We supply drives to a large robot builder. They reopen our contract every year and bring the field returns with them, so I want a motor that comes out the same every time. It's a flat AC servo motor for a joint with little depth: 750 W, 200 V class, 2.4 N·m at 3000 rpm, 7.2 N·m peak, 4500 rpm top. No brake. It needs absolute feedback, at least 100,000 steps a turn, and must remember its turns with the cabinet off. A replacement must run without anyone phasing it by hand. Plan on 12,000 a year.

The machine's seat is 110 H7, 4 mm deep, with a 90 mm hole beyond. Four M8 screws on a 145 mm circle go in from the motor's side. Their coupling wants a 19 h6 shaft, 32.5 mm usable, tip 40 mm in front of the face, a 6 x 6 x 25 key centred 25.5 mm in front, and M5 in the end. It pulls sideways with 392 N at the key and pushes with 147 N. Stay within 95 mm behind the face, 140 mm square, 85 mm above the axis for anything on top (leads aside), and 5 kg. Gear oil splashes the front and the hall reaches 40 °C. IP65, apart from shaft passage and plugs. Their amplifier gives 5.4 A, 16.2 A for peaks, plus 5 V and a battery for feedback. Leads need 250 mm to reach the loom's four-way power and nine-way signal plugs.

We wind, assemble and test in-house, and have a machine shop, presses and grinders. Around us are the usual foundries, forges, moulders, extruders, powder-metal and rubber firms, platers, sheet-metal shops and board houses.

## Design

## What the joint asks

2.4 N·m at 3000 rpm is 754 W. The amplifier's 5.4 A therefore has to give at least 0.444 N·m per ampere at the shaft. The hard limit is 95 mm of depth, which has to hold bearings, iron, coil ends and feedback. Lengths below run rearward from the mounting face.

With 392 N at the key, the front bearing's centre lies 34.8 mm behind the load, and the rear one's 52.8 mm further back. The front one carries 392 × 87.6 / 52.8 = 650 N and the rear one 258 N.

## Fitting 750 W into 95 mm

| Choice | Taken | Alternative | Why it loses |
|---|---|---|---|
| Rotor | 69 mm, 36 mm stack | 50 mm | Torque follows D²L: the stack grows to 69 mm and the motor to about 118 mm |
| Winding | One coil round each tooth, ends 5.8 mm high | Overlapping coils, ends about 20 mm | Up to 28 mm longer |
| Bearings | Reaching inside the coil ends | Beyond them | 6.5 mm more in front, 9.2 mm behind: 101 mm |
| Feedback | Disc on the motor's shaft, 14 mm from bracket to outside | Packaged encoder, about 30 mm | 101 mm |

The result reaches 85 mm behind the face. The flange is 123 mm square, which leaves about 5 mm of metal outside the M8 holes.

## Torque from twelve teeth and eight poles

Four coils of 26 turns in series make a phase. I estimate a fundamental gap field of 1.05 T, a winding factor of 0.866 and a skew factor of 0.966:

3/√2 × 2 × 104 × 0.866 × 0.966 × 1.05 × 0.036 × 0.035 = 0.49 N·m/A.

That leaves about a tenth for iron loss and friction. At 4500 rpm the same constant means 0.49 / 3 × 471 × √3 = 133 V between lines, which a 200 V amplifier can drive.

The slot mouth is only 2.3 mm wide. A winding needle for 1.1 mm wire is about 3 mm, so a one-piece ring would be awkward to fill neatly. I split the stator into twelve teeth, wind each in the open, then close and weld the ring. Film lines the slots, and moulded formers guide the wire at both ends. A ring-shaped board joins the coils. Heat-conducting resin fills the spaces and carries heat to the frame.

The frame is shrunk on 0.09 mm tight. At 90 °C aluminium outgrows steel by about 0.08 mm, so little grip is left. The resin bond and a 2 mm pin back it up. The pin alone would see 7.2 / 0.058 = 124 N, or 40 MPa in shear.

## A rotor that stays together

Two sintered cores carry sixteen loaf magnets between ribs. The rows stand 7.5° apart against cogging. At 4500 rpm a 9.1 g magnet pulls with 0.0091 × 0.033 × 471² = 67 N on a 24 × 18 mm bond, or 0.15 MPa. A 0.2 mm glass band is the second guard and leaves 0.6 mm of running gap. Each core has a groove for balancing putty.

The cores are pressed on the shaft at 22 H7/s5. Even 0.014 mm of interference gives about 40 MPa and holds roughly 100 N·m by friction, against 7.2.

## Shaft and bearings

A 6204 in front fixes the shaft. Its outer ring is clamped by a plate, and its inner ring sits between a collar and a retaining ring. A 6202 floats behind. Two nested wave washers push it forward with 2 × 77 N/mm × 1.15 mm = 177 N, against the coupling's 147 N push. Two bearings 0.12 mm narrow would leave only 140 N, so a shim chosen for each motor must hold the washers at 1.4 mm.

Bending peaks at the front bearing: 392 N × 34.8 mm on 20 mm is 17 MPa. The retaining ring's groove has 16 MPa, or 81 with a notch factor of 5; C45 bears about 200 in fatigue. The rear 258 N acts 52 mm behind the flange joint and asks about 0.1 kN of a tie bolt.

## Housings the M8 key can pass

Flange, frame and bracket centre on turned registers, are clocked by dowels, and are held by four M5 tie bolts. The body's corners are scooped out, so a 13 mm screw head passes with 0.9 mm to spare at the tightest place.

## Feedback without hand phasing

A 17-bit reflecting disc gives 131,072 steps. It is glued while the shaft turns in its own bearings, under a camera, true to 0.003 mm. At the 16 mm track radius that is 39 seconds of arc. The read head runs 1.6 mm from the disc and accepts 1.1 to 2.1 mm. A magnet on the hub lets sensors on the board, not drawn here, count turns on the battery. The test stand measures the disc's angle to phase U and stores it in the encoder, whose memory isn't in the model yet.

## Keeping oil and water out

An oil seal sits in front, but its main lip is drawn facing the bearing; a single-lip seal facing the oil must replace it. O-rings seal the frame's ends, bonded seals sit under the tie bolts, and a moulded gasket closes the cover and grips the encoder cable. Power wires leave through a snapped-in outlet, which resin then fills. The earth wire goes to its own screw on the bracket, and so does the cable's shield.

## Materials and processes

| Piece | Material | Process | What it asks of the shape |
|---|---|---|---|
| Flange | A356 | Gravity die cast, turned | Suits heavy corners; pockets between ribs |
| Frame, rear bracket | A380 | Die cast, machined, painted | Draft; heavy frame corners cored |
| Cover, formers | PBT-GF30 V0 | Injection moulded | Even walls, rounded roots |
| Encoder holder | PBT-GF30 | Injection moulded | Pins and posts drawn one way |
| Power outlet | PA6 V0 | Injection moulded | Slides for barbs and panels |
| Gasket, grommet | NBR | Rubber moulded | Bores formed by pins |
| Laminations | M400-50A | Progressive die | Pegs that lock the sheets |
| Slot liners | PET | Die cut, creased | Straight folds |
| Coils | Copper | Wound | Ordered layers |
| Boards | FR4 | Etched | Flat |
| Shaft | C45 | Turned, ground | Centres and wheel run-outs |
| Rotor cores | Sintered steel | Pressed, sintered, reamed | Ribs and groove along the press stroke |
| Bearing retainer | S355 | Stamped, plated | Flat plate |
| Encoder hub | 6061-T6 | Turned | Round, with one pin hole |

Magnets, disc, read head, bearings, seals, fasteners, plugs and resin are bought.

## Building and servicing it

1. Stack, insulate and wind the teeth; close the ring and solder on the board.
2. Drop the ring into the hot frame, fit the outlet and pour the resin.
3. Build, magnetise and balance the rotor; press on the rear bearing.
4. Clamp the front bearing in the flange, press in the rotor and fit its ring.
5. Lower the frame over the rotor on a guide, since the magnets pull sideways. Add washers, the chosen shim, bracket and tie bolts.
6. Fit earth lugs, encoder and cover, then oil seal and key. Test and store the angle.

Eight screws open the encoder. The oil seal comes out from the front once the key is out. A potted stator is replaced together with its frame.

## Check against the brief

| Target | Verdict |
|---|---|
| 2.4 N·m at 3000 rpm | To be tested; estimate 2.5 N·m |
| 7.2 N·m peak | To be tested; estimate 7.5 N·m, a thin margin; work out saturation first |
| 4500 rpm | To be tested; 133 V between lines |
| 40 °C hall | Not shown: copper loss about 26 W (3 × 5.4² × 0.3 Ω hot), iron and friction some 45 W; work out the rise, then test |
| 392 N at the key | Shaft met: 81 of about 200 MPa. Front bearing about 31,000 h at 3000 rpm; the buyer has yet to name a life |
| 147 N push | Carried: the front bearing is held both ways; the shaft stays put only with the shim |
| Machine seat, M8 screws, coupling | Met: spigot 109.98 × 3.5 mm, boss 79 mm, 9 mm holes on 145 mm, shaft 18.99 × 32.5 mm, tip at 40 mm |
| 95 mm deep, 140 mm square, 85 mm above axis | Met: 85, 123 and 76 mm |
| 5 kg | Estimate 4.3 kg without leads; to be weighed |
| 100,000 steps, turns remembered | Disc has 131,072 steps; decoder, line driver, turn sensors and counter to be added to the board, then tested |
| No hand phasing | Open: the board needs its memory, and the buyer must confirm that the amplifier reads the angle |
| IP65, gear oil at the front | To be tested with the new seal |
| Leads 250 mm, four-way and nine-way plugs | Met: about 300 mm, with 2 x 2 and 3 x 3 plugs |
| 12,000 a year | Tooling suits it; line rate to be tested |
| The same every time | Spread of torque and angle to be measured on a first batch |

Weak spots still open:

- The seal's land is ground but not hardened, and runs at 4.7 m/s at top speed. That speed asks for about 55 HRC, so the land must be induction-hardened. Its wear needs a test.
- If the coupling pulled outward with 147 N instead, preload would add to it. The front bearing would then see an equivalent 930 N and last about 14,000 h at 3000 rpm.
- Power contacts are rated 9 A and carry 16.2 A only for seconds. How many, the buyer must tell us, and the contacts' maker must agree.
- There is no temperature sensor in the winding, so the amplifier must guard it by current. If its trip can't be set to this winding, a sensor must go in.

design.py (build123d, millimetres) builds the pieces and their assembly, and ends with product, the parts list, where each made piece names the folder of its shop programs. Its other words: bodies: what moves as one, the first standing still; joins: how the copies of a body hold; joints: a tree, each at 0 in the pose drawn; flexible: thin and springy; cables: drawn only; order: each copy with the way it comes from, and how far; show: about six seconds of the product at work; stands: false if it is held, hung or bolted down; mounted: what a wall, door or bench holds; carries: the load of its use; yearly: how many are made in a year; spec: the ratings, loads, sizes and flows of such a product; drives: what moves each axis; tools: tool points with their payload; tolerances: datums, sizes and fits that matter, by piece. Part 1 of 2:

FILE: design.py
"""Flat 750 W AC servo motor: 123 flange, 12 slots, 8 poles, absolute encoder, no brake.

The large pieces are drawn in the motor's own frame: z runs rearward along the shaft from the mounting face, and y is up.
Names that end in _Z are places along that axis.
"""
import math

from build123d import *


UP = (Align.CENTER, Align.CENTER, Align.MIN)
DOWN = (Align.CENTER, Align.CENTER, Align.MAX)


def polar(r, degrees):
    return r * math.cos(math.radians(degrees)), r * math.sin(math.radians(degrees))


def lean(height, degrees):
    """How far a drafted wall moves over its height."""
    return height * math.tan(math.radians(degrees))


# Standard face: spigot 110 h7, four M8 on a 145 circle, shaft 19 h6 with a 6 x 6 key
FLANGE_SIDE, FLANGE_T, FLANGE_CORNER_D, FLANGE_DRAFT = 123, 10, 165, 1.5
SPIGOT_D, SPIGOT_H = 109.98, 3.5
BOSS_D, BOSS_H = 79, 6
MOUNT_CIRCLE, MOUNT_HOLE = 145, 9
MOUNT_HOLES = [polar(MOUNT_CIRCLE / 2, 45 + 90 * k) for k in range(4)]
OUTPUT_D, TIP_Z, OUTPUT_END_Z = 18.99, -40, -7.5
KEY_W, KEY_L, KEYWAY_DEPTH, KEY_Z = 6, 25, 3.5, -25.5
KEYWAY_W = KEY_W - 0.03  # P9
KEY_ANGLE = -45
TIP_THREAD, TIP_THREAD_DEPTH = 5, 20
LEAD_IN, EDGE_BREAK = 0.5, 0.3

# Outline that frame, bracket and cover share
BODY_HALF, CROWN_R = FLANGE_SIDE / 2, 700
SCOOP_WALL, SCOOP_R, EDGE_R = 42.5, 12, 2
HUMP_W, HUMP_TOP = 27, 72
FRAME_END_Z, BRACKET_END_Z, COVER_END_Z = 63.5, 71, 85
FRAME_DRAFT, BRACKET_DRAFT, COVER_DRAFT, CORE_DRAFT = 0.7, 1.5, 1, 3
PAD_W, PAD_FRONT_Z, PAD_TOP = 24, 51, 62.8

# Tie bolts, and the dowels that clock the three castings
TIE_R, TIE_ANGLE, TIE_D, TIE_L = 63.5, 33.5, 5, 65
TIE_HOLE, TIE_SEAT_D, TIE_SEAT_Z = 5.5, 10, 66.5
TIE_SEAL = (9, 5.7, 1)  # a bonded seal under each head, as the holes lie outside the O-rings
TIE_HOLES = [polar(TIE_R, TIE_ANGLE + 90 * k) for k in range(4)]
DOWEL_AT, DOWEL_D, DOWEL_L, DOWEL_HOLE, DOWEL_HOLE_DEPTH = polar(62.6, -40), 3, 8, 3.1, 4.5
# The frame's eight heavy corners are cored from each end by pear-shaped pins, given as (radius, angle, diameter) of their round ends
TIE_CORE, SPARE_CORE, CORE_TAIL = (TIE_R, TIE_ANGLE, 6.5), (64.5, -TIE_ANGLE, 8), (TIE_R, 30, 6.5)
PIN_DEPTH, PIN_DRAFT = 24, 2
CLOCK_PIN_D, CLOCK_PIN_L, CLOCK_PIN_PLAY = 2, 6, 0.1  # one clocks the stator in the frame, one the encoder's hub on the shaft
PIN_GRIP = 0.02  # holes for pressed pins are reamed so much under size

# Bearings (bore, outside, width, inner ring's outside), seal and rings
FRONT_BEARING, FRONT_BEARING_Z = (20, 47, 14, 28.6), 2.3
REAR_BEARING, REAR_BEARING_Z = (15, 35, 11, 21.4), 56.6
FRONT_BEARING_END_Z, REAR_BEARING_END_Z = FRONT_BEARING_Z + FRONT_BEARING[2], REAR_BEARING_Z + REAR_BEARING[2]
FRONT_SEAT_D, REAR_SEAT_D = FRONT_BEARING[1] + 0.01, REAR_BEARING[1] + 0.01  # H7
FRONT_JOURNAL_D, REAR_JOURNAL_D = FRONT_BEARING[0] + 0.01, REAR_BEARING[0] + 0.01  # k5
SEAL_D, SEAL_W, SEAL_LIP_D = 35, 7, 31
SEAL_LAND_D, SEAL_LAND_END_Z = FRONT_BEARING[0] - 0.05, -0.5  # within 20 h11, DIN 3760; the bearing passes over the lips' tracks without touching them
RETAINER_D, RETAINER_T, RETAINER_GAP = 68, 2.5, 0.2  # the outer ring stands proud of the hub by the gap, so that the plate clamps it
RETAINER_SCREWS, RETAINER_SCREW_L, RETAINER_HEAD_D, RETAINER_THREAD_DEPTH = [polar(27.5, 90 * k) for k in range(4)], 10, 6.72, 9
SHAFT_RING_GROOVE, SHAFT_RING_T = (19, 1.3), 1.2  # DIN 471
WAVE_D, WAVE_BORE, WAVE_T, WAVE_FREE = 34, 28, 0.45, 2.1
WAVES, WAVE_FITTED = 2, 1.4  # two nested washers of 77 N/mm, squeezed 1.15: 177 N of preload, so that the rated 147 N of thrust doesn't move the shaft
CORD, CORD_ROOM, CORD_GROOVE_W = 1.5, 1.15, 2

# Inside of the castings
FRONT_REGISTER_D, FRONT_REGISTER_END_Z, REAR_REGISTER_Z, REGISTER_PLAY = 114, 14.5, 59, 0.07  # H7/f7
FRONT_HUB_D, FRONT_HUB_END_Z, FRONT_RELIEF_D = 63, FRONT_BEARING_END_Z - RETAINER_GAP, 41
POCKET_D, POCKET_FLOOR_Z, RIB_W, RIB_TOP_Z, RIBS = 106, 5.5, 7, 11.5, 8
FRAME_BORE, BORE_RELIEF = 116.06, (116.6, 2)
HOLLOW_D, HOLLOW_FLOOR_Z, REAR_HUB_D, REAR_HUB_Z = 111, 66.3, 43, 57.2
PILOT_D, PILOT_H, HUB_HOLE, PEG_HOLE_DEPTH = 40, 1.5, 17, 2.5
GUSSET_REACH, GUSSET_W = 33, 3
WIRE_NOTCH_W, WIRE_NOTCH_END_Z = 23, 61
EARTH_HOLE_AT, EARTH_HOLE_D = (-7, 50.5), 7  # the lug passes once the bush is out
LUG_SCREWS, LUG_SCREW_D, LUG_SCREW_L, LUG_WASHER = [(-42, 18), (42, 18)], 4, 6, (8, 4.3, 0.5)
LUG_W, LUG_T, LUG_REACH = 6.6, 0.8, 13
EARTH_BARREL_D, SHIELD_BARREL_D = 3.6, 2.2  # as crimped on the 0.75 mm2 earth wire, and on the shield's 0.14 mm2 drain wire

# Stator
TEETH, SHEETS, SHEET_T, STACK_Z = 12, 72, 0.5, 20
STACK = SHEETS * SHEET_T
STACK_END_Z, STACK_MID_Z = STACK_Z + STACK, STACK_Z + STACK / 2
STATOR_D, STATOR_BORE = 116, 70.6
STATOR_SEAT_D = STATOR_D - 0.09  # the frame is shrunk on at 180 C, and still grips at 90 C
TOOTH_W, SHOE_W, SHOE_Y, YOKE_Y = 10.5, 16, 36.8, 49.4
TONGUE_AT, TONGUE_R = 54.5, 1
INTERLOCKS, INTERLOCK_D, INTERLOCK_H = [(-7, 53.5), (7, 53.5)], 2, 0.25
BACK_NOTCH_DEPTH, STATOR_PIN_Z = 3.5, 54
LINER_T, LINER_DRAFT, BRIDGE_H, CHEEK_H = 1.1, 0.5, 1.2, 6.5
CHEEK_ROOT_R = 0.5  # under the wire's own radius, so that the first turn lies in the corner
FILM_T, FILM_BEND_R, FILM_REACH, LAP = 0.2, 0.2, 13, 5  # the slot liner runs the whole stack, and the formers lap it: 2.7 or more from wire to bare iron
SHOE_CHEEK_W, YOKE_CHEEK_W = 19, 25.2
WIRE_D, WIRE_PITCH = 1.1, 1.15  # bare, and over the enamel
LAYERS = [(0, 8), (8, 1), (1, 8), (8, 4)]  # first and last row of each layer, counted outward from the shoe: 26 turns
RING_BOARD_D, RING_BOARD_BORE, RING_BOARD_T, COIL_HOLE, PHASE_HOLE = 107.6, 72.6, 1.6, 1.4, 1.3
RING_BOARD_Z = STACK_END_Z + CHEEK_H
COIL_LEAD_END_Z = RING_BOARD_Z + RING_BOARD_T + 0.7
PHASE_PADS = {"U": (-2.5, 51.5), "W": (2.5, 51.5), "V": (7.5, 51.5)}
EARTH_NOTCH_W = 4
RESIN_Z, RESIN_END_Z, RESIN_DRAFT, RESIN_GAP = 12.3, 65.8, 2, 0.5

# Rotor
POLES, SKEW = 8, 7.5
ROTOR_D, MAGNET_T, MAGNET_W, BAND_T = 69, 3.5, 24, 0.2
CORE_FLATS, CORE_L, CORE_BORE = ROTOR_D - 2 * MAGNET_T, STACK / 2, 22
CORE_SEAT_D, COLLAR_D, REAR_SHOULDER_D = CORE_BORE + 0.04, 26, 20  # the cores' seat is 22 H7/s5, and carries the whole torque
RIB_D, MAGNET_PLAY = 68.4, 0.1  # ribs between the magnets set each pole within 0.1 degree
CORE_PINS, CORE_PIN_D, CORE_PIN_L = [(-16.5, 0), (16.5, 0)], 4, 16
PUTTY_GROOVE, PUTTY_DEPTH, PUTTY_DRAFT = (54, 44), 2, 8  # outside and inside diameter
STUB_D, STUB_Z, STUB_END_Z, STUB_THREAD_DEPTH = 5.99, 68.1, 74, 8
HUB_PIN_AT, HUB_PIN_DEPTH = 5.2, 3.5

# Encoder: a reflecting disc on the shaft, and one read head with its own lamp under the board
SCREW_D, BOARD_SCREW_L, COVER_SCREW_L, SCREW_HOLE = 3, 12, 16, 3.4
HUB_D, HUB_BORE, HUB_FLANGE_D, HUB_FLANGE_Z, HUB_END_Z = 15, 6, 22, 73.5, 77.5
HUB_FLOOR_Z, HUB_SCREW_Z, HUB_SCREW_L, HUB_RECESS_D = STUB_END_Z + 0.3, 75.8, 8, 6.5
DISC_D, DISC_BORE, DISC_T, DISC_Z, TRACK_R = 36, 12, 1, 75, 16  # it runs 1.6 from the read head, which takes 1.1 to 2.1
DISC_SEAT_D = DISC_BORE - 0.4  # room to centre the disc by its tracks
TURN_MAGNET_D, TURN_MAGNET_T = 16, 1.5
BOARD_D, BOARD_T, BOARD_Z, BOARD_HOLE = 58, 1.2, 78.5, 3.2
BOARD_SCREW_R = 25
BOARD_SCREWS = [polar(BOARD_SCREW_R, a) for a in (30, 150, 240, 300)]
HOLDER_WALL, HOLDER_POST_D, HOLDER_DRAFT, HOLDER_PLAY, NEST_PLAY = 1.5, 7, 1, 0.1, 0.2
BOARD_PEGS, BOARD_PEG_D, BOARD_PEG_HOLE, PEG_POST_D = [polar(26.8, a) for a in (205, 335)], 2, 2.05, 3.6
HOLDER_PEG_AT, HOLDER_PEG_HOLE = BOARD_PEGS[0], 2.5
ARRAY_W, ARRAY_T = 7, 0.9
SOCKET_SIZE, SOCKET_Y, SOCKET_PITCH = (10, 4.25, 2.95), 25.2, 1  # JST SH, 8 ways

# Cover and its gasket
COVER_WALL, GASKET_T, GASKET_GAP, GASKET_W = 2, 1.5, 1.2, 3.1
INSIDE_R, BLEND_R, ROOT_R = 1, 0.9, 0.5  # the room's upright corners, its other edges, and the roots of ribs and notches
SHIELD_D, SHIELD_T, SHIELD_GATE, SHIELD_PLAY, SOCKET_RELIEF = 65, 1.4, 16, 0.3, 0.5
COVER_PEGS, COVER_PEG_D, COVER_PEG_HOLE, LIP_T, LIP_H = [(-33.2, 0), (33.2, 0)], 3.4, 3.3, 1.1, 1.5  # the gasket's lip is 0.2 tight in the cover's wall
COVER_Z = BRACKET_END_Z + GASKET_GAP
COVER_SCREW_AT, NOTCH_W, NOTCH_FLOOR_Z, STOP_W, WASHER_T = (25.5, 57.8), 8.6, 81.5, 5.2, 1
COVER_SCREWS = [Rot(0, 0, 90 * k) * Pos(side * COVER_SCREW_AT[0], COVER_SCREW_AT[1]) for k in range(4) for side in (-1, 1)]

# Lead outlets, leads and plugs
OUTLET_W, OUTLET_L, OUTLET_TOP, OUTLET_Z, OUTLET_WALL, OUTLET_DRAFT = 20, 10, 76, 57.9, 1.5, 1
OUTLET_H, ON_PAD = OUTLET_TOP - PAD_TOP, Pos(0, PAD_TOP, OUTLET_Z) * Rot(-90, 0, 0)
PANEL_SIZE, PANEL_PITCH, PANEL_DEPTH, PANEL_UP = (3.5, 4), 6, 0.6, 9
WINDOW_W, WINDOW_L, WINDOW_DRAFT, LEDGE_Y, LEDGE_R = 14.4, 3.8, 2, 57.7, 2  # the outlet's foot keeps 2.6 of land all round it
LEG_T, LEG_W, LEG_PLAY, BARB, BARB_L = 0.9, 3.2, 0.1, 0.8, 2
LEG_X, LEG_L, WINDOW_PITCH = WINDOW_W / 2 - LEG_PLAY, PAD_TOP - LEDGE_Y + LEG_PLAY, 2.6
GROMMET_H, GROMMET_SQUEEZE, GROMMET_HOLE, GROMMET_STEP = 5, 0.5, 1.9, 0.4
GROMMET_UP = OUTLET_H - GROMMET_H - 0.2
LEAD_D, LEAD_PITCH, SLEEVE_D, CABLE_D, CORE_WIRE_D = 2.2, 4, 7.5, 7, 0.8
LEADS = {name: (k - 1.5) * LEAD_PITCH for k, name in enumerate(("PE", "U", "W", "V"))}
BUSH_D, BUSH_Y, BUSH_COLLAR_D, BUSH_COLLAR, BUSH_SQUEEZE = 9.4, 63.5, 11.4, (65.6, 68.6), 0.3
BUSH_Z, TROUGH_D, TROUGH_END = BRACKET_END_Z + GASKET_GAP / 2, 5.5, 56
PLUG_PITCH, SILO_W, SILO_L, PLUG_BODY_L, CONTACT_D, CONTACT_L, SHELL_SIZE = 4.2, 3.8, 9.6, 11, 2.6, 14, (22, 17, 20)
SHELL_SCREWS, SHELL_SCREW, SHELL_RECESS = [(-8.3, -4), (8.3, -4)], (2.2, 9.5, 4.2, 1.83), (4.4, 2)


def turned(*points):
    """A half section of (radius, z) points, ready to revolve about Z."""
    with BuildSketch(Plane.XZ) as section:
        Polygon(*points, align=None)
    return section.sketch


def ring(outside, bore, z0, z1):
    return turned((bore / 2, z0), (outside / 2, z0), (outside / 2, z1), (bore / 2, z1))


def flange_outline(z, inset=0.0):
    with BuildSketch(Plane.XY.offset(z)) as outline:
        Rectangle(FLANGE_SIDE - 2 * inset, FLANGE_SIDE - 2 * inset)
        Circle(FLANGE_CORNER_D / 2 - inset, mode=Mode.INTERSECT)
        fillet(outline.vertices(), EDGE_R - inset)
    return outline.sketch


def body_outline(z, inset=0.0, hump=False):
    """Four crowned sides, with the corners scooped out for the key of the mounting bolts."""
    with BuildSketch(Plane.XY.offset(z)) as outline:
        Circle(FLANGE_SIDE)
        for side in PolarLocations(CROWN_R - BODY_HALF, 4).local_locations:
            with Locations(side):
                Circle(CROWN_R - inset, mode=Mode.INTERSECT)
        with GridLocations(2 * BODY_HALF, 2 * BODY_HALF, 2, 2):
            scoop = 2 * (BODY_HALF - SCOOP_WALL + inset)
            RectangleRounded(scoop, scoop, SCOOP_R + inset, mode=Mode.SUBTRACT)
        fillet([v for v in outline.vertices() if max(abs(v.X), abs(v.Y)) > SCOOP_WALL + SCOOP_R + 1], max(EDGE_R - inset, INSIDE_R))
        if hump:
            Rectangle(HUMP_W - 2 * inset, HUMP_TOP - inset, align=(Align.CENTER, Align.MIN))
            corners = outline.vertices().filter_by(lambda v: abs(v.X) < HUMP_W and v.Y > 0).group_by(Axis.Y)
            fillet(corners[0], EDGE_R + inset)
            fillet(outline.vertices().group_by(Axis.Y)[-1], max(EDGE_R / 2 - inset, 0.6) if inset < COVER_WALL else INSIDE_R)
    return outline.sketch


def drafted_body(z0, z1, inset, draft):
    with BuildPart() as body:
        loft([body_outline(z0, inset, hump=True), body_outline(z1, inset + lean(z1 - z0, draft), hump=True)], ruled=True)
    return body.part


def slots(z, width):
    """A round-ended slot from each cover screw out through the side."""
    with BuildSketch(Plane.XY.offset(z)) as plan:
        with Locations(*COVER_SCREWS):
            SlotCenterPoint((0, NOTCH_W / 2), (0, 0), width)
    return plan.sketch


def bush_section():
    with BuildSketch(Plane.XY.offset(BUSH_Z)) as section:
        Polygon((0, BUSH_Y), (BUSH_D / 2, BUSH_Y), (BUSH_D / 2, BUSH_COLLAR[0]), (BUSH_COLLAR_D / 2, BUSH_COLLAR[0] + 0.3),
                (BUSH_COLLAR_D / 2, BUSH_COLLAR[1] - 0.3), (BUSH_D / 2, BUSH_COLLAR[1]), (BUSH_D / 2, HUMP_TOP + 1), (0, HUMP_TOP + 1), align=None)
    return section.sketch


def cable_way():
    """The bed of the encoder cable's bush, half in the bracket and half in the cover, and a trough for the cores."""
    axis = Axis((0, 0, BUSH_Z), (0, 1, 0))
    with BuildPart() as way:
        revolve(bush_section(), axis)
        with BuildSketch(Plane.XY.offset(BUSH_Z)):
            Polygon((0, TROUGH_END - TROUGH_D), (TROUGH_D / 2, TROUGH_END), (TROUGH_D / 2, BUSH_Y - 2), (BUSH_D / 2, BUSH_Y), (0, BUSH_Y), align=None)
        revolve(axis=axis)
    return way.part


def flange_pockets():
    """The pockets between the ribs that tie the bearing hub to the rim."""
    top = FRONT_HUB_END_Z + 2
    outer, inner = POCKET_D / 2 - lean(FRONT_REGISTER_END_Z - POCKET_FLOOR_Z, CORE_DRAFT), FRONT_HUB_D / 2 + lean(FRONT_HUB_END_Z - POCKET_FLOOR_Z, CORE_DRAFT)
    spread = lean(top - POCKET_FLOOR_Z, CORE_DRAFT)
    with BuildPart() as pockets:
        revolve(turned((inner, POCKET_FLOOR_Z), (outer, POCKET_FLOOR_Z), (outer + spread, top), (inner - spread, top)), Axis.Z)
        with BuildSketch(Plane.XY.offset(POCKET_FLOOR_Z)):
            with PolarLocations((inner + outer) / 2, RIBS):
                Rectangle(outer - inner + 2 * RIB_W, RIB_W)
        extrude(amount=RIB_TOP_Z - POCKET_FLOOR_Z, taper=CORE_DRAFT, mode=Mode.SUBTRACT)
        fillet(pockets.edges().filter_by(lambda e: e.bounding_box().max.Z < RIB_TOP_Z + 0.01 and e.bounding_box().min.Z < POCKET_FLOOR_Z + 0.01), 1.5)
    return pockets.part


def make_flange():
    seal_end = SEAL_W - BOSS_H
    register, seat, c = (FRONT_REGISTER_D - REGISTER_PLAY) / 2, FRONT_SEAT_D / 2, LEAD_IN
    with BuildPart() as flange:
        extrude(flange_outline(FLANGE_T), amount=-FLANGE_T, taper=FLANGE_DRAFT)
        chamfer(flange.faces().filter_by(Plane.XY).edges(), EDGE_BREAK)
        revolve(turned((0, -BOSS_H), (BOSS_D / 2 - c, -BOSS_H), (BOSS_D / 2, c - BOSS_H), (BOSS_D / 2, -SPIGOT_H), (SPIGOT_D / 2 - c, -SPIGOT_H),
                       (SPIGOT_D / 2, c - SPIGOT_H), (SPIGOT_D / 2, 0), (0, 0)), Axis.Z)
        revolve(turned((0, FLANGE_T), (register, FLANGE_T), (register, FRONT_REGISTER_END_Z - c), (register - c, FRONT_REGISTER_END_Z),
                       (FRONT_HUB_D / 2 + 2, FRONT_REGISTER_END_Z), (FRONT_HUB_D / 2 + 2, FRONT_HUB_END_Z), (0, FRONT_HUB_END_Z)), Axis.Z)
        add(flange_pockets(), mode=Mode.SUBTRACT)
        # Seal seat, its stop, the bearing's shoulder and seat
        revolve(turned((0, -BOSS_H), (SEAL_D / 2 + c, -BOSS_H), (SEAL_D / 2, c - BOSS_H), (SEAL_D / 2, seal_end), (SEAL_LIP_D / 2, seal_end),
                       (SEAL_LIP_D / 2, FRONT_BEARING_Z - 0.3), (FRONT_RELIEF_D / 2, FRONT_BEARING_Z - 0.3), (FRONT_RELIEF_D / 2, FRONT_BEARING_Z), (seat, FRONT_BEARING_Z),
                       (seat, FRONT_HUB_END_Z - c), (seat + c, FRONT_HUB_END_Z), (0, FRONT_HUB_END_Z)), Axis.Z, mode=Mode.SUBTRACT)
        with Locations(*MOUNT_HOLES):
            Hole(MOUNT_HOLE / 2)
        with Locations(*TIE_HOLES):
            Hole(TIE_D / 2)
        with Locations((*DOWEL_AT, FLANGE_T)):
            Cylinder((DOWEL_D - PIN_GRIP) / 2, DOWEL_HOLE_DEPTH, align=DOWN, mode=Mode.SUBTRACT)
        with Locations(*[(x, y, FRONT_HUB_END_Z) for x, y in RETAINER_SCREWS]):
            Cylinder(SCREW_D / 2, RETAINER_THREAD_DEPTH, align=DOWN, mode=Mode.SUBTRACT)
    return flange.part


def make_bearing_retainer():
    """Clamps the front bearing's outer ring against its shoulder."""
    with BuildPart() as retainer:
        revolve(ring(RETAINER_D, FRONT_RELIEF_D, 0, RETAINER_T), Axis.Z)
        with Locations(*[(x, y, RETAINER_T) for x, y in RETAINER_SCREWS]):
            CounterSinkHole(SCREW_HOLE / 2, RETAINER_HEAD_D / 2, counter_sink_angle=90)
    return retainer.part


def frame_pad(end_z):
    """The low pad that the power outlet stands on."""
    with BuildPart() as pad:
        with BuildSketch(Plane.XZ.offset(2.5 - PAD_TOP)):
            with Locations((0, PAD_FRONT_Z - 0.1)):
                Rectangle(PAD_W + 0.2, PAD_W, align=(Align.CENTER, Align.MIN))
        extrude(amount=-2.5, taper=CORE_DRAFT)
        split(bisect_by=Plane.XY.offset(end_z), keep=Keep.BOTTOM)
    return pad.part


def frame_window():
    """The way of the power wires, and the seat of the outlet's legs."""
    below = 4
    spread = 2 * lean(below, WINDOW_DRAFT)
    with BuildPart() as window:
        with BuildSketch(Plane.XZ.offset(below - LEDGE_Y)):
            with Locations((0, OUTLET_Z)):
                RectangleRounded(WINDOW_W - spread, WINDOW_L - spread, 0.3)
        extrude(amount=LEDGE_Y - below - PAD_TOP, taper=-WINDOW_DRAFT)
    return window.part


def pear(r, angle, d):
    """The section of a corner's core pin, 1 outside the frame's end face."""
    head, tail = Vector(polar(r, angle)), Vector(polar(CORE_TAIL[0], math.copysign(CORE_TAIL[1], angle)))
    large, small, span = d / 2 + lean(1, PIN_DRAFT), CORE_TAIL[2] / 2 + lean(1, PIN_DRAFT), (tail - head).length
    x, y = polar(1, math.degrees(math.acos((large - small) / span)))
    with BuildSketch(Plane(head, x_dir=tail - head, z_dir=(0, 0, 1))) as section:
        Circle(large)
        with Locations((span, 0)):
            Circle(small)
        Polygon((large * x, -large * y), (span + small * x, -small * y), (span + small * x, small * y), (large * x, large * y), align=None)
    return section.sketch


def frame_pins():
    with BuildPart() as pins:
        for z, inward in ((FLANGE_T - 1, 1), (FRAME_END_Z + 1, -1)):
            for section in (pear(*TIE_CORE), pear(*SPARE_CORE)):
                for turn in range(0, 360, 90):
                    extrude(Pos(0, 0, z) * Rot(0, 0, turn) * section, amount=inward * (PIN_DEPTH + 1), taper=PIN_DRAFT)
    return pins.part


def make_frame():
    front, bore, c = FRONT_REGISTER_D / 2, FRAME_BORE / 2, LEAD_IN
    with BuildPart() as frame:
        extrude(body_outline(FRAME_END_Z), amount=FLANGE_T - FRAME_END_Z, taper=FRAME_DRAFT)
        add(frame_pad(FRAME_END_Z))
        # Both O-ring seats, both registers, and the stator's seat with its shoulder
        revolve(turned((0, FLANGE_T), (front + CORD_ROOM + 0.3, FLANGE_T), (front + CORD_ROOM, FLANGE_T + c), (front + CORD_ROOM, FLANGE_T + CORD_GROOVE_W),
                       (front, FLANGE_T + CORD_GROOVE_W), (front, STACK_Z), (BORE_RELIEF[0] / 2, STACK_Z), (BORE_RELIEF[0] / 2, STACK_Z + BORE_RELIEF[1]),
                       (STATOR_SEAT_D / 2, STACK_Z + BORE_RELIEF[1]), (STATOR_SEAT_D / 2, STACK_END_Z - 1), (bore, STACK_END_Z), (bore, FRAME_END_Z - CORD_GROOVE_W),
                       (bore + CORD_ROOM, FRAME_END_Z - CORD_GROOVE_W), (bore + CORD_ROOM, FRAME_END_Z - c), (bore + CORD_ROOM + 0.3, FRAME_END_Z),
                       (0, FRAME_END_Z)), Axis.Z, mode=Mode.SUBTRACT)
        add(frame_window(), mode=Mode.SUBTRACT)
        with BuildSketch(Plane.XY.offset(STACK_END_Z)):  # flat ledges for the outlet's barbs
            with Locations((0, LEDGE_Y - LEDGE_R)):
                SlotCenterToCenter(WINDOW_W + 2 * BARB, 2 * LEDGE_R)
        extrude(amount=FRAME_END_Z - STACK_END_Z, mode=Mode.SUBTRACT)
        with Locations(Pos(0, -BODY_HALF, STATOR_PIN_Z) * Rot(90, 0, 0)):  # for the stator's pin, in the underside
            Hole((CLOCK_PIN_D - PIN_GRIP) / 2, CLOCK_PIN_L)
        add(frame_pins(), mode=Mode.SUBTRACT)
        with Locations(*TIE_HOLES):
            Hole(TIE_HOLE / 2)
        with Locations((*DOWEL_AT, FLANGE_T), (*DOWEL_AT, FRAME_END_Z)):
            Cylinder(DOWEL_HOLE / 2, 2 * DOWEL_HOLE_DEPTH, mode=Mode.SUBTRACT)
    return frame.part


def bracket_hollow():
    """The room for the coil ends, round the bearing hub and its gussets."""
    front_z = REAR_HUB_Z - 1
    outer, inner = HOLLOW_D / 2 - lean(HOLLOW_FLOOR_Z - REAR_REGISTER_Z, CORE_DRAFT), REAR_HUB_D / 2 + lean(HOLLOW_FLOOR_Z - REAR_HUB_Z, CORE_DRAFT)
    spread = lean(HOLLOW_FLOOR_Z - front_z, CORE_DRAFT)
    with BuildPart() as hollow:
        revolve(turned((inner, HOLLOW_FLOOR_Z), (inner - spread, front_z), (outer + spread, front_z), (outer, HOLLOW_FLOOR_Z)), Axis.Z)
        fillet(hollow.edges().group_by(Axis.Z)[-1], 0.8)
        with BuildSketch(Plane.XY.offset(HOLLOW_FLOOR_Z)):
            with PolarLocations((REAR_SEAT_D / 2 + GUSSET_REACH) / 2, 4):
                RectangleRounded(GUSSET_REACH - REAR_SEAT_D / 2, GUSSET_W, 1.2)
        extrude(amount=REAR_REGISTER_Z - HOLLOW_FLOOR_Z, taper=CORE_DRAFT, mode=Mode.SUBTRACT)
    return hollow.part


def wire_notch():
    """Where the power wires cross the bracket's register."""
    with BuildPart() as notch:
        with BuildSketch(Plane.XY.offset(WIRE_NOTCH_END_Z)):
            with Locations((0, HOLLOW_D / 2)):
                Rectangle(WIRE_NOTCH_W, 8)
        extrude(amount=-4, taper=-CORE_DRAFT)
    return notch.part


def make_rear_bracket():
    register, seat, c = (FRAME_BORE - REGISTER_PLAY) / 2, REAR_SEAT_D / 2, LEAD_IN
    floor, top = REAR_BEARING_END_Z + WAVE_FITTED, BRACKET_END_Z + PILOT_H
    with BuildPart() as bracket:
        add(drafted_body(FRAME_END_Z, BRACKET_END_Z, 0, BRACKET_DRAFT))
        # Register, bearing hub, and the pilot for the encoder
        revolve(turned((0, REAR_HUB_Z), (REAR_HUB_D / 2 + 1, REAR_HUB_Z), (REAR_HUB_D / 2 + 1, REAR_REGISTER_Z), (register - c, REAR_REGISTER_Z),
                       (register, REAR_REGISTER_Z + c), (register, FRAME_END_Z), (0, FRAME_END_Z)), Axis.Z)
        revolve(turned((0, BRACKET_END_Z), (PILOT_D / 2, BRACKET_END_Z), (PILOT_D / 2, top - c), (PILOT_D / 2 - c, top), (0, top)), Axis.Z)
        add([bracket_hollow(), wire_notch(), cable_way()], mode=Mode.SUBTRACT)
        revolve(turned((0, REAR_HUB_Z), (seat + c, REAR_HUB_Z), (seat, REAR_HUB_Z + c), (seat, floor), (HUB_HOLE / 2, floor),
                       (HUB_HOLE / 2, top), (0, top)), Axis.Z, mode=Mode.SUBTRACT)
        with Locations(Pos(0, 0, BRACKET_END_Z)):
            with Locations(*TIE_HOLES):
                CounterBoreHole(TIE_HOLE / 2, TIE_SEAT_D / 2, BRACKET_END_Z - TIE_SEAT_Z)
            with Locations(*COVER_SCREWS, *BOARD_SCREWS):
                Hole(SCREW_D / 2)
            with Locations(*LUG_SCREWS):
                Hole(LUG_SCREW_D / 2)
            with Locations(EARTH_HOLE_AT):
                Hole(EARTH_HOLE_D / 2)
            with Locations(*COVER_PEGS):
                Hole(COVER_PEG_HOLE / 2, PEG_HOLE_DEPTH)
            with Locations(HOLDER_PEG_AT):
                Hole(HOLDER_PEG_HOLE / 2, PEG_HOLE_DEPTH)
        with Locations((*DOWEL_AT, FRAME_END_Z)):
            Cylinder((DOWEL_D - PIN_GRIP) / 2, DOWEL_HOLE_DEPTH, align=UP, mode=Mode.SUBTRACT)
    return bracket.part


def cover_skin():
    inset = lean(BRACKET_END_Z - FRAME_END_Z, BRACKET_DRAFT)
    with BuildPart() as notches:
        extrude(slots(COVER_END_Z, NOTCH_W), amount=NOTCH_FLOOR_Z - COVER_END_Z, taper=COVER_DRAFT)
        fillet(notches.edges().group_by(Axis.Z)[0], ROOT_R)
    with BuildPart() as skin:
        add(drafted_body(COVER_Z, COVER_END_Z, inset, COVER_DRAFT))
        chamfer(skin.edges().group_by(Axis.Z)[-1], 0.4)
        add(notches.part, mode=Mode.SUBTRACT)
    return skin.part


def make_encoder_cover():
    inset, ceiling = lean(BRACKET_END_Z - FRAME_END_Z, BRACKET_DRAFT), COVER_END_Z - COVER_WALL
    with BuildPart() as room:
        add(drafted_body(COVER_Z, ceiling, inset + COVER_WALL, COVER_DRAFT))
        extrude(slots(ceiling, NOTCH_W + 2 * COVER_WALL), amount=NOTCH_FLOOR_Z - COVER_WALL - ceiling, taper=COVER_DRAFT, mode=Mode.SUBTRACT)
        extrude(slots(ceiling, NOTCH_W), amount=COVER_Z - ceiling, taper=COVER_DRAFT, mode=Mode.SUBTRACT)
        with BuildSketch(Plane.XY.offset(ceiling)):  # the rib behind the bush's collar
            with Locations((0, (BUSH_Y + BUSH_COLLAR[0]) / 2 + 0.1)):
                Rectangle(HUMP_W, BUSH_COLLAR[0] - BUSH_Y - 0.3)
        extrude(amount=COVER_Z - ceiling, taper=0.5, mode=Mode.SUBTRACT)
        fillet(room.edges().filter_by(lambda e: e.center().Z > COVER_Z + BLEND_R), BLEND_R)
        with BuildSketch(Plane.XY.offset(ceiling)):  # more headroom for the board's socket
            with Locations((0, SOCKET_Y)):
                RectangleRounded(SHIELD_GATE - 2, 2.5 * SOCKET_SIZE[1], 2)
        extrude(amount=SOCKET_RELIEF, taper=30)
    with BuildPart() as shield:  # a wall round the encoder lands on the bracket when the cover is pushed
        foot, slope = BRACKET_END_Z + SHIELD_PLAY, lean(ceiling - BRACKET_END_Z, 0.7)
        revolve(turned((SHIELD_D / 2, ceiling), (SHIELD_D / 2 - SHIELD_T, ceiling), (SHIELD_D / 2 - SHIELD_T + slope, foot), (SHIELD_D / 2 - slope, foot)), Axis.Z)
        with BuildSketch(Plane.XY.offset(ceiling)):
            with Locations((0, SHIELD_D / 2)):
                Rectangle(SHIELD_GATE, SHIELD_GATE)
        extrude(amount=BRACKET_END_Z - ceiling, taper=-COVER_DRAFT, mode=Mode.SUBTRACT)
    with BuildPart() as stops:  # they limit the gasket's squeeze
        with BuildSketch(Plane.XY.offset(BRACKET_END_Z)):
            with Locations(*COVER_SCREWS):
                Circle(STOP_W / 2)
        extrude(amount=GASKET_GAP)
    with BuildPart() as pegs:  # they lead the cover onto the bracket before the gasket touches
        with BuildSketch(Plane.XY.offset(ceiling)):
            with Locations(*COVER_PEGS):
                Circle(COVER_PEG_D / 2)
        extrude(amount=BRACKET_END_Z - PEG_HOLE_DEPTH + 0.4 - ceiling, taper=0.6)
        chamfer(pegs.edges().group_by(Axis.Z)[0], 0.4)
    with BuildPart() as cover:
        add(cover_skin())
        add([room.part, cable_way()], mode=Mode.SUBTRACT)
        add([stops.part, shield.part, pegs.part])
        roots = cover.edges().filter_by_position(Axis.Z, ceiling - 0.01, ceiling + 0.01)
        fillet(roots.filter_by(lambda e: SHIELD_D / 2 - SHIELD_T - 0.1 < math.hypot((e @ 0.5).X, (e @ 0.5).Y) < SHIELD_D / 2 + COVER_PEG_D), ROOT_R)
        with BuildSketch(Plane.XY.offset(BRACKET_END_Z)):
            with Locations(*COVER_SCREWS):
                Circle(SCREW_HOLE / 2 + 0.1)
        extrude(amount=NOTCH_FLOOR_Z - BRACKET_END_Z, taper=0.5, mode=Mode.SUBTRACT)
    return cover.part


def make_cover_gasket():
    """A closed ring, moulded in one with the encoder cable's bush. Its lip grips the inside of the cover's wall all round except at the hump."""
    shank, collar, axis = BUSH_D / 2 + BUSH_SQUEEZE, BUSH_COLLAR_D / 2, Axis((0, 0, GASKET_T / 2), (0, 1, 0))
    with BuildSketch() as inside:
        add(body_outline(0, GASKET_W, hump=True))
        with Locations(*COVER_SCREWS):
            Circle(STOP_W / 2 + 0.2 + GASKET_W, mode=Mode.SUBTRACT)
    with BuildPart() as gasket:
        with BuildSketch():
            add(body_outline(0, hump=True))
            add([inside.sketch, slots(0, STOP_W + 0.4)], mode=Mode.SUBTRACT)
        extrude(amount=GASKET_T)
        with BuildSketch(Plane.XY.offset(GASKET_T)) as lip:
            add(body_outline(0, GASKET_W - LIP_T))
            with Locations(*COVER_SCREWS):
                Circle(NOTCH_W / 2, mode=Mode.SUBTRACT)
            fillet(lip.vertices(Select.LAST), BLEND_R)
            add(inside.sketch, mode=Mode.SUBTRACT)
            with Locations((0, BODY_HALF)):
                Rectangle(HUMP_W + 2 * EDGE_R, 4 * GASKET_W, mode=Mode.SUBTRACT)
        extrude(amount=LIP_H)
        with BuildSketch(Plane.XY.offset(GASKET_T / 2)):
            Polygon((0, BUSH_Y), (shank, BUSH_Y), (shank, BUSH_COLLAR[0]), (collar, BUSH_COLLAR[0] + 0.3), (collar, BUSH_COLLAR[1] - 0.3),
                    (shank, BUSH_COLLAR[1]), (shank, HUMP_TOP), (0, HUMP_TOP), align=None)
        revolve(axis=axis)
        with Locations(Pos(0, HUMP_TOP, GASKET_T / 2) * Rot(-90, 0, 0)):
            Hole(CABLE_D / 2, HUMP_TOP - BUSH_Y + 1)
    return gasket.part


def tooth_outline(z, joint=True):
    """One of the twelve segments, pointing down at the axis from +y."""
    half, reach = 180 / TEETH, STATOR_D / 2 + 3
    right = [(SHOE_W / 2, STATOR_BORE / 2 - 3), (SHOE_W / 2, SHOE_Y - 1), (SHOE_W / 2 - 1, SHOE_Y), (TOOTH_W / 2, SHOE_Y),
             (TOOTH_W / 2, YOKE_Y), (lean(YOKE_Y, half), YOKE_Y), (lean(reach, half), reach)]
    with BuildSketch(Plane.XY.offset(z)) as tooth:
        Polygon(*right, *[(-x, y) for x, y in reversed(right)], align=None)
        if joint:
            Circle(STATOR_D / 2, mode=Mode.INTERSECT)
            Circle(STATOR_BORE / 2, mode=Mode.SUBTRACT)
            fillet(tooth.vertices().filter_by(lambda v: abs(abs(v.X) - TOOTH_W / 2) < 0.01), 0.3)
            with Locations(polar(TONGUE_AT, 90 - half)):
                Circle(TONGUE_R)
            with Locations(polar(TONGUE_AT, 90 + half)):
                Circle(TONGUE_R + 0.03, mode=Mode.SUBTRACT)
            with Locations((0, STATOR_D / 2)):  # the winder holds the tooth by this notch, and the frame's pin clocks the ring by one of them
                SlotOverall(2 * BACK_NOTCH_DEPTH, CLOCK_PIN_D + CLOCK_PIN_PLAY, rotation=90, mode=Mode.SUBTRACT)
    return tooth.sketch


def make_lamination():
    """Two half-sheared pegs lock each sheet into the pits of the next, so that a tooth leaves the die as one stack."""
    with BuildPart() as lamination:
        extrude(tooth_outline(0), amount=SHEET_T)
        with Locations(*INTERLOCKS):
            Cylinder(INTERLOCK_D / 2, SHEET_T + INTERLOCK_H, align=UP)
            Cylinder(INTERLOCK_D / 2, INTERLOCK_H, align=UP, mode=Mode.SUBTRACT)
    return lamination.part


def make_slot_liner():
    """A channel of class F polyester laminate that covers one flank of a tooth, its shoe and its yoke. z = 0 is the middle of the stack."""
    side = TOOTH_W / 2
    with BuildPart() as liner:
        with BuildSketch() as channel:
            Polygon((side, SHOE_Y), (SHOE_CHEEK_W / 2, SHOE_Y), (SHOE_CHEEK_W / 2, SHOE_Y + FILM_T), (side + FILM_T, SHOE_Y + FILM_T), (side + FILM_T, YOKE_Y - FILM_T),
                    (FILM_REACH, YOKE_Y - FILM_T), (FILM_REACH, YOKE_Y), (side, YOKE_Y), align=None)
            outer, inner = channel.vertices().group_by(Axis.X)[:2]
            fillet(outer, FILM_BEND_R + FILM_T)
            fillet(channel.vertices().filter_by(lambda v: abs(v.X - inner[0].X) < 0.01), FILM_BEND_R)
        extrude(amount=STACK / 2, both=True)
    return liner.part


def make_insulator():
    """One end of a coil former: z = 0 lies on the end of the tooth, and two short legs reach into the slot liners."""
    side, core, shoe, yoke = TOOTH_W / 2 + FILM_T, TOOTH_W / 2 + LINER_T, SHOE_Y + FILM_T, YOKE_Y - FILM_T
    with BuildPart() as insulator:
        with BuildSketch() as legs:
            Polygon((side, shoe), (SHOE_CHEEK_W / 2, shoe), (SHOE_CHEEK_W / 2, SHOE_Y + LINER_T), (core, SHOE_Y + LINER_T), (core, YOKE_Y - LINER_T),
                    (YOKE_CHEEK_W / 2, YOKE_Y - LINER_T), (YOKE_CHEEK_W / 2, yoke), (side, yoke), align=None)
            chamfer(legs.vertices().group_by(Axis.X)[0], FILM_BEND_R)
            mirror(about=Plane.YZ)
        extrude(amount=-LAP, taper=LINER_DRAFT)
        for width, y in ((SHOE_CHEEK_W, SHOE_Y), (YOKE_CHEEK_W, YOKE_Y - LINER_T)):
            with BuildSketch():
                with Locations((0, y)):
                    Rectangle(width, LINER_T, align=(Align.CENTER, Align.MIN))
            extrude(amount=CHEEK_H, taper=LINER_DRAFT)
        with BuildSketch(Plane.XZ.offset(-SHOE_Y - LINER_T / 2)):
            SlotOverall(2 * core, 2 * BRIDGE_H)
            Rectangle(4 * core, BRIDGE_H, align=(Align.CENTER, Align.MAX), mode=Mode.SUBTRACT)
        extrude(amount=SHOE_Y + LINER_T - YOKE_Y)
        between = insulator.edges().filter_by_position(Axis.X, -core - 0.01, core + 0.01).filter_by_position(Axis.Z, 0.1 - LAP, BRIDGE_H + 0.01)
        fillet([edge for y in (SHOE_Y + LINER_T, YOKE_Y - LINER_T) for edge in between.filter_by_position(Axis.Y, y - 0.1, y + 0.1)], CHEEK_ROOT_R)
        with BuildSketch(Plane.XZ.offset(-SHOE_Y - LINER_T)):  # the legs leave the bridge in round reliefs, which clear the tooth's edges
            with GridLocations(2 * (core - BRIDGE_H), 0, 2, 1):
                Circle(side - core + BRIDGE_H)
        extrude(amount=SHOE_Y + 2 * LINER_T - YOKE_Y, mode=Mode.SUBTRACT)
    return insulator.part


def layer_radius(layer):
    return BRIDGE_H + (layer + 0.5) * WIRE_PITCH


def layer_x(layer):
    return TOOTH_W / 2 + LINER_T + (layer + 0.5) * WIRE_PITCH


def row_y(row):
    return (SHOE_Y + YOKE_Y) / 2 + (row - max(LAYERS[0]) / 2) * WIRE_PITCH


COIL_START, COIL_FINISH = (layer_x(0), row_y(LAYERS[0][0])), (-layer_x(len(LAYERS) - 1), row_y(LAYERS[-1][1]))


def coil_legs():
    """Each run of the wire through a slot, as its place and the radius of the two corners after it.
    The wire steps to the next row in front of the tooth, and climbs to the next layer behind it."""
    legs = []
    for layer, (first, last) in enumerate(LAYERS):
        step = 1 if last > first else -1
        for row in range(first, last, step):
            legs += [(Vector(side * layer_x(layer), row_y(r)), layer_radius(layer)) for side, r in ((1, row), (-1, row + step))]
    return legs


def make_coil():
    """z = 0 is the middle of the stack."""
    legs, lead, heading = coil_legs(), Vector(0, 0, COIL_LEAD_END_Z - STACK_MID_Z), Vector(0, 0, -1)
    start = point = legs[0][0] + lead
    with BuildPart() as coil:
        with BuildLine() as wire:
            for (here, r), (there, _) in zip(legs, legs[1:]):
                end, across = heading * STACK / 2, (there - here).normalized()
                Line(point, here + end)
                TangentArc(here + end, here + end + (heading + across) * r, tangent=heading)
                Line(here + end + (heading + across) * r, there + end + (heading - across) * r)
                TangentArc(there + end + (heading - across) * r, there + end, tangent=across)
                point, heading = there + end, -heading
            Line(point, legs[-1][0] + lead)
        with BuildSketch(Plane.XY.offset(start.Z)):
            with Locations((start.X, start.Y)):
                Circle(WIRE_D / 2)
        sweep(path=wire.wire())
    return coil.part


def make_connection_board():
    """Joins the coils into three phases and a star."""
    with BuildPart() as board:
        with BuildSketch():
            Circle(RING_BOARD_D / 2)
            Circle(RING_BOARD_BORE / 2, mode=Mode.SUBTRACT)
            with Locations(EARTH_HOLE_AT):
                SlotCenterPoint((0, EARTH_NOTCH_W / 2), (0, 0), EARTH_NOTCH_W, mode=Mode.SUBTRACT)
            with PolarLocations(0, TEETH):
                with Locations(COIL_START, COIL_FINISH):
                    Circle(COIL_HOLE / 2, mode=Mode.SUBTRACT)
            with Locations(*PHASE_PADS.values()):
                Circle(PHASE_HOLE / 2, mode=Mode.SUBTRACT)
        extrude(amount=RING_BOARD_T)
    return board.part


def buried_run(name):
    """The (point, heading) pairs of a power wire in the resin: from its pad, or from the rear face, through the window to the grommet."""
    up, x = Vector(0, 1, 0), LEADS[name] * WINDOW_PITCH / LEAD_PITCH
    entry = Vector(x, LEDGE_Y + 0.5, OUTLET_Z)
    if name == "PE":
        start, heading = Vector(*EARTH_HOLE_AT, RESIN_END_Z), Vector(0, 0, -1)
    else:
        start = Vector(*PHASE_PADS[name], RING_BOARD_Z)
        chord = (entry - start).normalized()
        heading = chord * 2 * chord.dot(up) - up  # one arc
    return [(start, heading), (entry, up), (Vector(x, PAD_TOP, OUTLET_Z), up), (Vector(LEADS[name], PAD_TOP + GROMMET_UP, OUTLET_Z), up)]


def make_encapsulation():
    """Resin, poured under vacuum into the frame between two drafted end caps, round a mandrel that expands against the teeth and collapses to leave.
    It fills the slots and buries coil ends, board and solder joints. It also runs through the window into the outlet, where it seals and anchors
    the four wires, blocks the legs, and forms a head that rivets the outlet down."""
    front, rear, bore = POCKET_D / 2 - 1, HOLLOW_D / 2 - 0.8, STATOR_BORE / 2
    front_step, rear_step = FRONT_REGISTER_END_Z + RESIN_GAP, REAR_REGISTER_Z - RESIN_GAP
    with BuildPart() as wound:  # the room of one wound tooth
        extrude(tooth_outline(STACK_Z, joint=False), amount=STACK)
        with Locations((0, 0, STACK_MID_Z)):
            for width, y in ((SHOE_CHEEK_W, SHOE_Y), (YOKE_CHEEK_W, YOKE_Y - LINER_T)):
                with Locations((0, y + LINER_T / 2)):
                    Box(width, LINER_T + 0.3, STACK + 2 * CHEEK_H)
            with Locations((0, YOKE_Y)):
                Box(2 * FILM_REACH, 2 * FILM_T, STACK)
        for layer, rows in enumerate(LAYERS):
            y = row_y(min(rows) - 0.5) if layer else SHOE_Y + LINER_T
            with BuildSketch(Plane.XZ.offset(-y)):
                with Locations((0, STACK_MID_Z)):
                    r = layer_radius(layer + 0.5)
                    RectangleRounded(2 * layer_x(layer + 0.5), STACK + 2 * r, r - WIRE_PITCH / 2)
            extrude(amount=y + LINER_T - YOKE_Y)
        with Locations((*COIL_START, STACK_MID_Z), (*COIL_FINISH, STACK_MID_Z)):
            Cylinder(WIRE_D / 2 + 0.01, COIL_LEAD_END_Z - STACK_MID_Z, align=UP)
        with Locations(*[(x, y, STACK_END_Z) for x, y in INTERLOCKS]):
            Cylinder(INTERLOCK_D / 2, INTERLOCK_H, align=UP)
    with BuildPart() as lug:  # covers the wires in the notch of the bracket's register
        with BuildSketch(Plane.XY.offset(rear_step)):
            Circle(FRAME_BORE / 2)
            Rectangle(WIRE_NOTCH_W - 2, FRAME_BORE, align=(Align.CENTER, Align.MIN), mode=Mode.INTERSECT)
            Circle(YOKE_Y, mode=Mode.SUBTRACT)
        extrude(amount=WIRE_NOTCH_END_Z - REAR_REGISTER_Z, taper=RESIN_DRAFT)
    with BuildPart() as resin:
        revolve(turned((bore, STACK_Z), (bore + lean(STACK_Z - RESIN_Z, RESIN_DRAFT), RESIN_Z), (front, RESIN_Z), (front + lean(front_step - RESIN_Z, RESIN_DRAFT), front_step),
                       (FRONT_REGISTER_D / 2, front_step), (FRONT_REGISTER_D / 2, STACK_END_Z), (FRAME_BORE / 2, STACK_END_Z), (FRAME_BORE / 2, rear_step),
                       (rear + lean(RESIN_END_Z - rear_step, RESIN_DRAFT), rear_step), (rear, RESIN_END_Z), (bore + lean(RESIN_END_Z - STACK_END_Z, RESIN_DRAFT), RESIN_END_Z),
                       (bore, STACK_END_Z)), Axis.Z)
        add([lug.part, split(frame_window(), Plane.XZ.offset(-LEDGE_Y), Keep.BOTTOM, mode=Mode.PRIVATE), ON_PAD * outlet_chamber()])
        add(ON_PAD * make_power_outlet(), mode=Mode.SUBTRACT)
        revolve(ring(RING_BOARD_D, RING_BOARD_BORE, RING_BOARD_Z, RING_BOARD_Z + RING_BOARD_T), Axis.Z, mode=Mode.SUBTRACT)
        for name in LEADS:
            points, headings = zip(*buried_run(name))
            with BuildLine() as path:
                Spline(points[0] - headings[0], *points[1:-1], points[-1] + headings[-1] / 2, tangents=headings)
            with BuildSketch(Plane(path.line @ 0, z_dir=headings[0])):
                Circle(LEAD_D / 2)
            sweep(path=path.line, mode=Mode.SUBTRACT)
        with PolarLocations(0, TEETH):
            add(wound.part, mode=Mode.SUBTRACT)
    return resin.part


SHAFT_PROFILE = [  # (diameter, z) from the tip to the stub
    (OUTPUT_D - 2, TIP_Z), (OUTPUT_D, TIP_Z + 1), (OUTPUT_D, OUTPUT_END_Z), (SEAL_LAND_D, OUTPUT_END_Z + 1), (SEAL_LAND_D, SEAL_LAND_END_Z),
    (FRONT_JOURNAL_D, SEAL_LAND_END_Z + 0.8), (FRONT_JOURNAL_D, FRONT_BEARING_END_Z),
    (COLLAR_D, FRONT_BEARING_END_Z), (COLLAR_D, STACK_Z), (CORE_SEAT_D, STACK_Z), (CORE_SEAT_D, STACK_END_Z - 1), (REAR_SHOULDER_D + 1, STACK_END_Z),
    (REAR_SHOULDER_D, REAR_BEARING_Z), (REAR_JOURNAL_D, REAR_BEARING_Z), (REAR_JOURNAL_D, STUB_Z - LEAD_IN), (REAR_JOURNAL_D - 2 * LEAD_IN, STUB_Z),
    (STUB_D, STUB_Z), (STUB_D, STUB_END_Z - LEAD_IN), (STUB_D - 2 * LEAD_IN, STUB_END_Z)]
RELIEF_W, RELIEF_DEPTH = 1.5, 0.25  # run-outs for the grinding wheel
SHAFT_GROOVES = [  # (diameter at the root, z from, z to)
    (SHAFT_RING_GROOVE[0], FRONT_BEARING_Z - SHAFT_RING_GROOVE[1], FRONT_BEARING_Z),
    (FRONT_BEARING[0] - 2 * RELIEF_DEPTH, FRONT_BEARING_END_Z - RELIEF_W, FRONT_BEARING_END_Z),
    (CORE_BORE - 2 * RELIEF_DEPTH, STACK_Z, STACK_Z + RELIEF_W),
    (REAR_BEARING[0] - 2 * RELIEF_DEPTH, REAR_BEARING_Z, REAR_BEARING_Z + RELIEF_W),
    (OUTPUT_D - 2 * RELIEF_DEPTH, OUTPUT_END_Z - RELIEF_W, OUTPUT_END_Z)]
TIP_CENTRE_D, STUB_CENTRE_D = 8, 4  # 60 degree centres

def make_shaft():
    with BuildPart() as shaft:
        revolve(turned((0, TIP_Z), *[(d / 2, z) for d, z in SHAFT_PROFILE], (0, STUB_END_Z)), Axis.Z)
        for root, z0, z1 in SHAFT_GROOVES:
            revolve(ring(COLLAR_D, root, z0, z1), Axis.Z, mode=Mode.SUBTRACT)
        with Locations(Plane.XY.offset(TIP_Z).reverse()):
            CounterSinkHole(TIP_THREAD / 2, TIP_CENTRE_D / 2, TIP_THREAD_DEPTH, 60)
        with Locations((0, 0, STUB_END_Z)):
            CounterSinkHole(SCREW_D / 2, STUB_CENTRE_D / 2, STUB_THREAD_DEPTH, 60)
        with Locations((HUB_PIN_AT, 0, STUB_Z)):
            Hole((CLOCK_PIN_D - PIN_GRIP) / 2, HUB_PIN_DEPTH)
        with BuildSketch(Plane.YZ.offset(OUTPUT_D / 2 - KEYWAY_DEPTH)):
            with Locations((0, KEY_Z)):
                SlotOverall(KEY_L, KEYWAY_W, rotation=90)
        extrude(amount=KEY_W, mode=Mode.SUBTRACT)
    return shaft.part


def core_outline():
    """Eight seats between ribs. They stand half the skew off the pin holes, so that a second core, turned over, gives the whole skew."""
    with BuildSketch() as outline:
        Circle(RIB_D / 2)
        with PolarLocations(CORE_FLATS / 2 + MAGNET_T, POLES, SKEW / 2):
            RectangleRounded(2 * MAGNET_T, MAGNET_W + MAGNET_PLAY, 0.25, mode=Mode.SUBTRACT)
    return outline.sketch


def make_rotor_core():
    """The groove in the outer face takes the putty that balances this end of the rotor."""
    (outer, inner), slope = (d / 2 for d in PUTTY_GROOVE), lean(PUTTY_DEPTH, PUTTY_DRAFT)
    with BuildPart() as core:
        extrude(core_outline(), amount=CORE_L)
        Hole(CORE_BORE / 2)
        chamfer(core.edges().filter_by(GeomType.CIRCLE).filter_by(lambda e: e.is_closed), LEAD_IN)
        revolve(turned((inner, CORE_L), (inner + slope, CORE_L - PUTTY_DEPTH), (outer - slope, CORE_L - PUTTY_DEPTH), (outer, CORE_L)), Axis.Z, mode=Mode.SUBTRACT)
        with Locations(*CORE_PINS):
            Hole((CORE_PIN_D - PIN_GRIP) / 2)
    return core.part


def make_magnet():
    with BuildPart() as magnet:
        with BuildSketch() as loaf:
            Circle(ROTOR_D / 2)
            with Locations((CORE_FLATS / 2, 0)):
                Rectangle(2 * MAGNET_T, MAGNET_W, align=(Align.MIN, Align.CENTER), mode=Mode.INTERSECT)
            chamfer(loaf.vertices().group_by(Axis.X)[0], 0.25)
        extrude(amount=CORE_L - 0.1)
    return magnet.part


def make_ring(outside, bore, height):
    with BuildPart() as plain:
        revolve(ring(outside, bore, 0, height), Axis.Z)
    return plain.part


def make_magnet_band():
    return make_ring(ROTOR_D + 2 * BAND_T, ROTOR_D, STACK)


HUB_PROFILE = [(HUB_D - 0.6, STUB_Z), (HUB_D, STUB_Z + 0.3), (HUB_D, HUB_FLANGE_Z), (HUB_FLANGE_D, HUB_FLANGE_Z), (HUB_FLANGE_D, DISC_Z),
               (DISC_SEAT_D, DISC_Z), (DISC_SEAT_D, HUB_END_Z - 0.3), (DISC_SEAT_D - 0.6, HUB_END_Z)]  # (diameter, z)
HUB_PIN_HOLE = (CLOCK_PIN_D + CLOCK_PIN_PLAY / 2, CLOCK_PIN_L - HUB_PIN_DEPTH + 0.5)  # diameter and depth


def make_encoder_hub():
    """Centred by the stub, clocked by the shaft's pin, and drawn onto the shaft's shoulder by its screw."""
    with BuildPart() as hub:
        revolve(turned((HUB_BORE / 2 + LEAD_IN, STUB_Z), *[(d / 2, z) for d, z in HUB_PROFILE], (HUB_RECESS_D / 2, HUB_END_Z), (HUB_RECESS_D / 2, HUB_SCREW_Z),
                       (SCREW_HOLE / 2, HUB_SCREW_Z), (SCREW_HOLE / 2, HUB_FLOOR_Z), (HUB_BORE / 2, HUB_FLOOR_Z), (HUB_BORE / 2, STUB_Z + LEAD_IN)), Axis.Z)
        with Locations((HUB_PIN_AT, 0, STUB_Z)):
            Cylinder(HUB_PIN_HOLE[0] / 2, HUB_PIN_HOLE[1], align=UP, mode=Mode.SUBTRACT)
    return hub.part


def make_code_disc():
    with BuildPart() as disc:
        revolve(ring(DISC_D, DISC_BORE, 0, DISC_T), Axis.Z)
        chamfer(disc.edges().filter_by(GeomType.CIRCLE), 0.15)
    return disc.part


def make_turn_magnet():
    return make_ring(TURN_MAGNET_D, DISC_BORE, TURN_MAGNET_T)


def make_encoder_holder():
    """A ring that passes over the disc onto the bracket's pilot. One peg clocks it there, and two locate the board. z = 0 is its foot."""
    pilot, nest = (PILOT_D + HOLDER_PLAY) / 2, BOARD_D / 2 + NEST_PLAY
    height, outside = BOARD_Z - BRACKET_END_Z, nest + HOLDER_WALL
    spread, rim = lean(height, HOLDER_DRAFT), height + BOARD_T - 0.2
    with BuildPart() as holder:
        revolve(turned((pilot, LEAD_IN), (pilot + LEAD_IN, 0), (outside - 1 - spread, 0), (outside - 1, height - HOLDER_WALL), (outside - 0.3, height - HOLDER_WALL + 0.7),
                       (outside - 0.25, rim), (nest + 0.05, rim), (nest, height), (outside - 1 - HOLDER_WALL, height), (outside - 1 - HOLDER_WALL - spread, HOLDER_WALL),
                       (pilot, HOLDER_WALL)), Axis.Z)
        with BuildSketch(Plane.XY.offset(HOLDER_WALL)):
            with Locations(*BOARD_SCREWS):
                Circle(HOLDER_POST_D / 2 + 0.3)
            with Locations(*BOARD_PEGS):
                Circle(PEG_POST_D / 2)
        extrude(amount=height - HOLDER_WALL, taper=HOLDER_DRAFT)
        with Locations(*[(x, y, height) for x, y in BOARD_PEGS]):
            Cylinder(BOARD_PEG_D / 2, rim - height, align=UP)
        chamfer(holder.edges().group_by(Axis.Z)[-1].filter_by(lambda e: e.radius < BOARD_PEG_D), 0.3)
        with Locations(HOLDER_PEG_AT):
            Cylinder((HOLDER_PEG_HOLE - HOLDER_PLAY) / 2, PEG_HOLE_DEPTH - 0.5, align=DOWN)
        chamfer(holder.edges().group_by(Axis.Z)[0], 0.3)
        with BuildSketch():
            with Locations(*BOARD_SCREWS):
                Circle(SCREW_HOLE / 2)
        extrude(amount=height, taper=-0.5, mode=Mode.SUBTRACT)
    return holder.part


def make_encoder_board():
    with BuildPart() as board:
        with BuildSketch():
            Circle(BOARD_D / 2)
            with Locations(*BOARD_SCREWS):
                Circle(BOARD_HOLE / 2, mode=Mode.SUBTRACT)
            with Locations(*BOARD_PEGS):
                Circle(BOARD_PEG_HOLE / 2, mode=Mode.SUBTRACT)
        extrude(amount=BOARD_T)
    return board.part


def make_chip(width, height):
    with BuildPart() as chip:
        Box(width, width, height, align=DOWN)
    return chip.part


def make_board_socket():
    w, depth, h = SOCKET_SIZE
    with BuildPart() as socket:  # its mouth faces +y
        Box(w, depth, h, align=UP)
        with Locations((0, 1, 0.5)):
            Box(w - 1, depth, h - 1, align=UP, mode=Mode.SUBTRACT)
    return socket.part


def make_board_plug():
    w, depth, h = SOCKET_SIZE
    with BuildPart() as plug:
        with Locations((0, 1, 0.5)):
            Box(w - 1, depth, h - 1, align=UP)
        with Locations((0, depth / 2 + 1.1, 0.1)):
            Box(w, 1.8, h - 0.2, align=UP)
    return plug.part


def outlet_outline(up, inset):
    """The outlet's section at that height, less a wall."""
    inset = 2 * (inset + lean(up, OUTLET_DRAFT))
    with BuildSketch(Plane.XY.offset(up)) as outline:
        RectangleRounded(OUTLET_W - inset, OUTLET_L - inset, 0.8)
    return outline.sketch
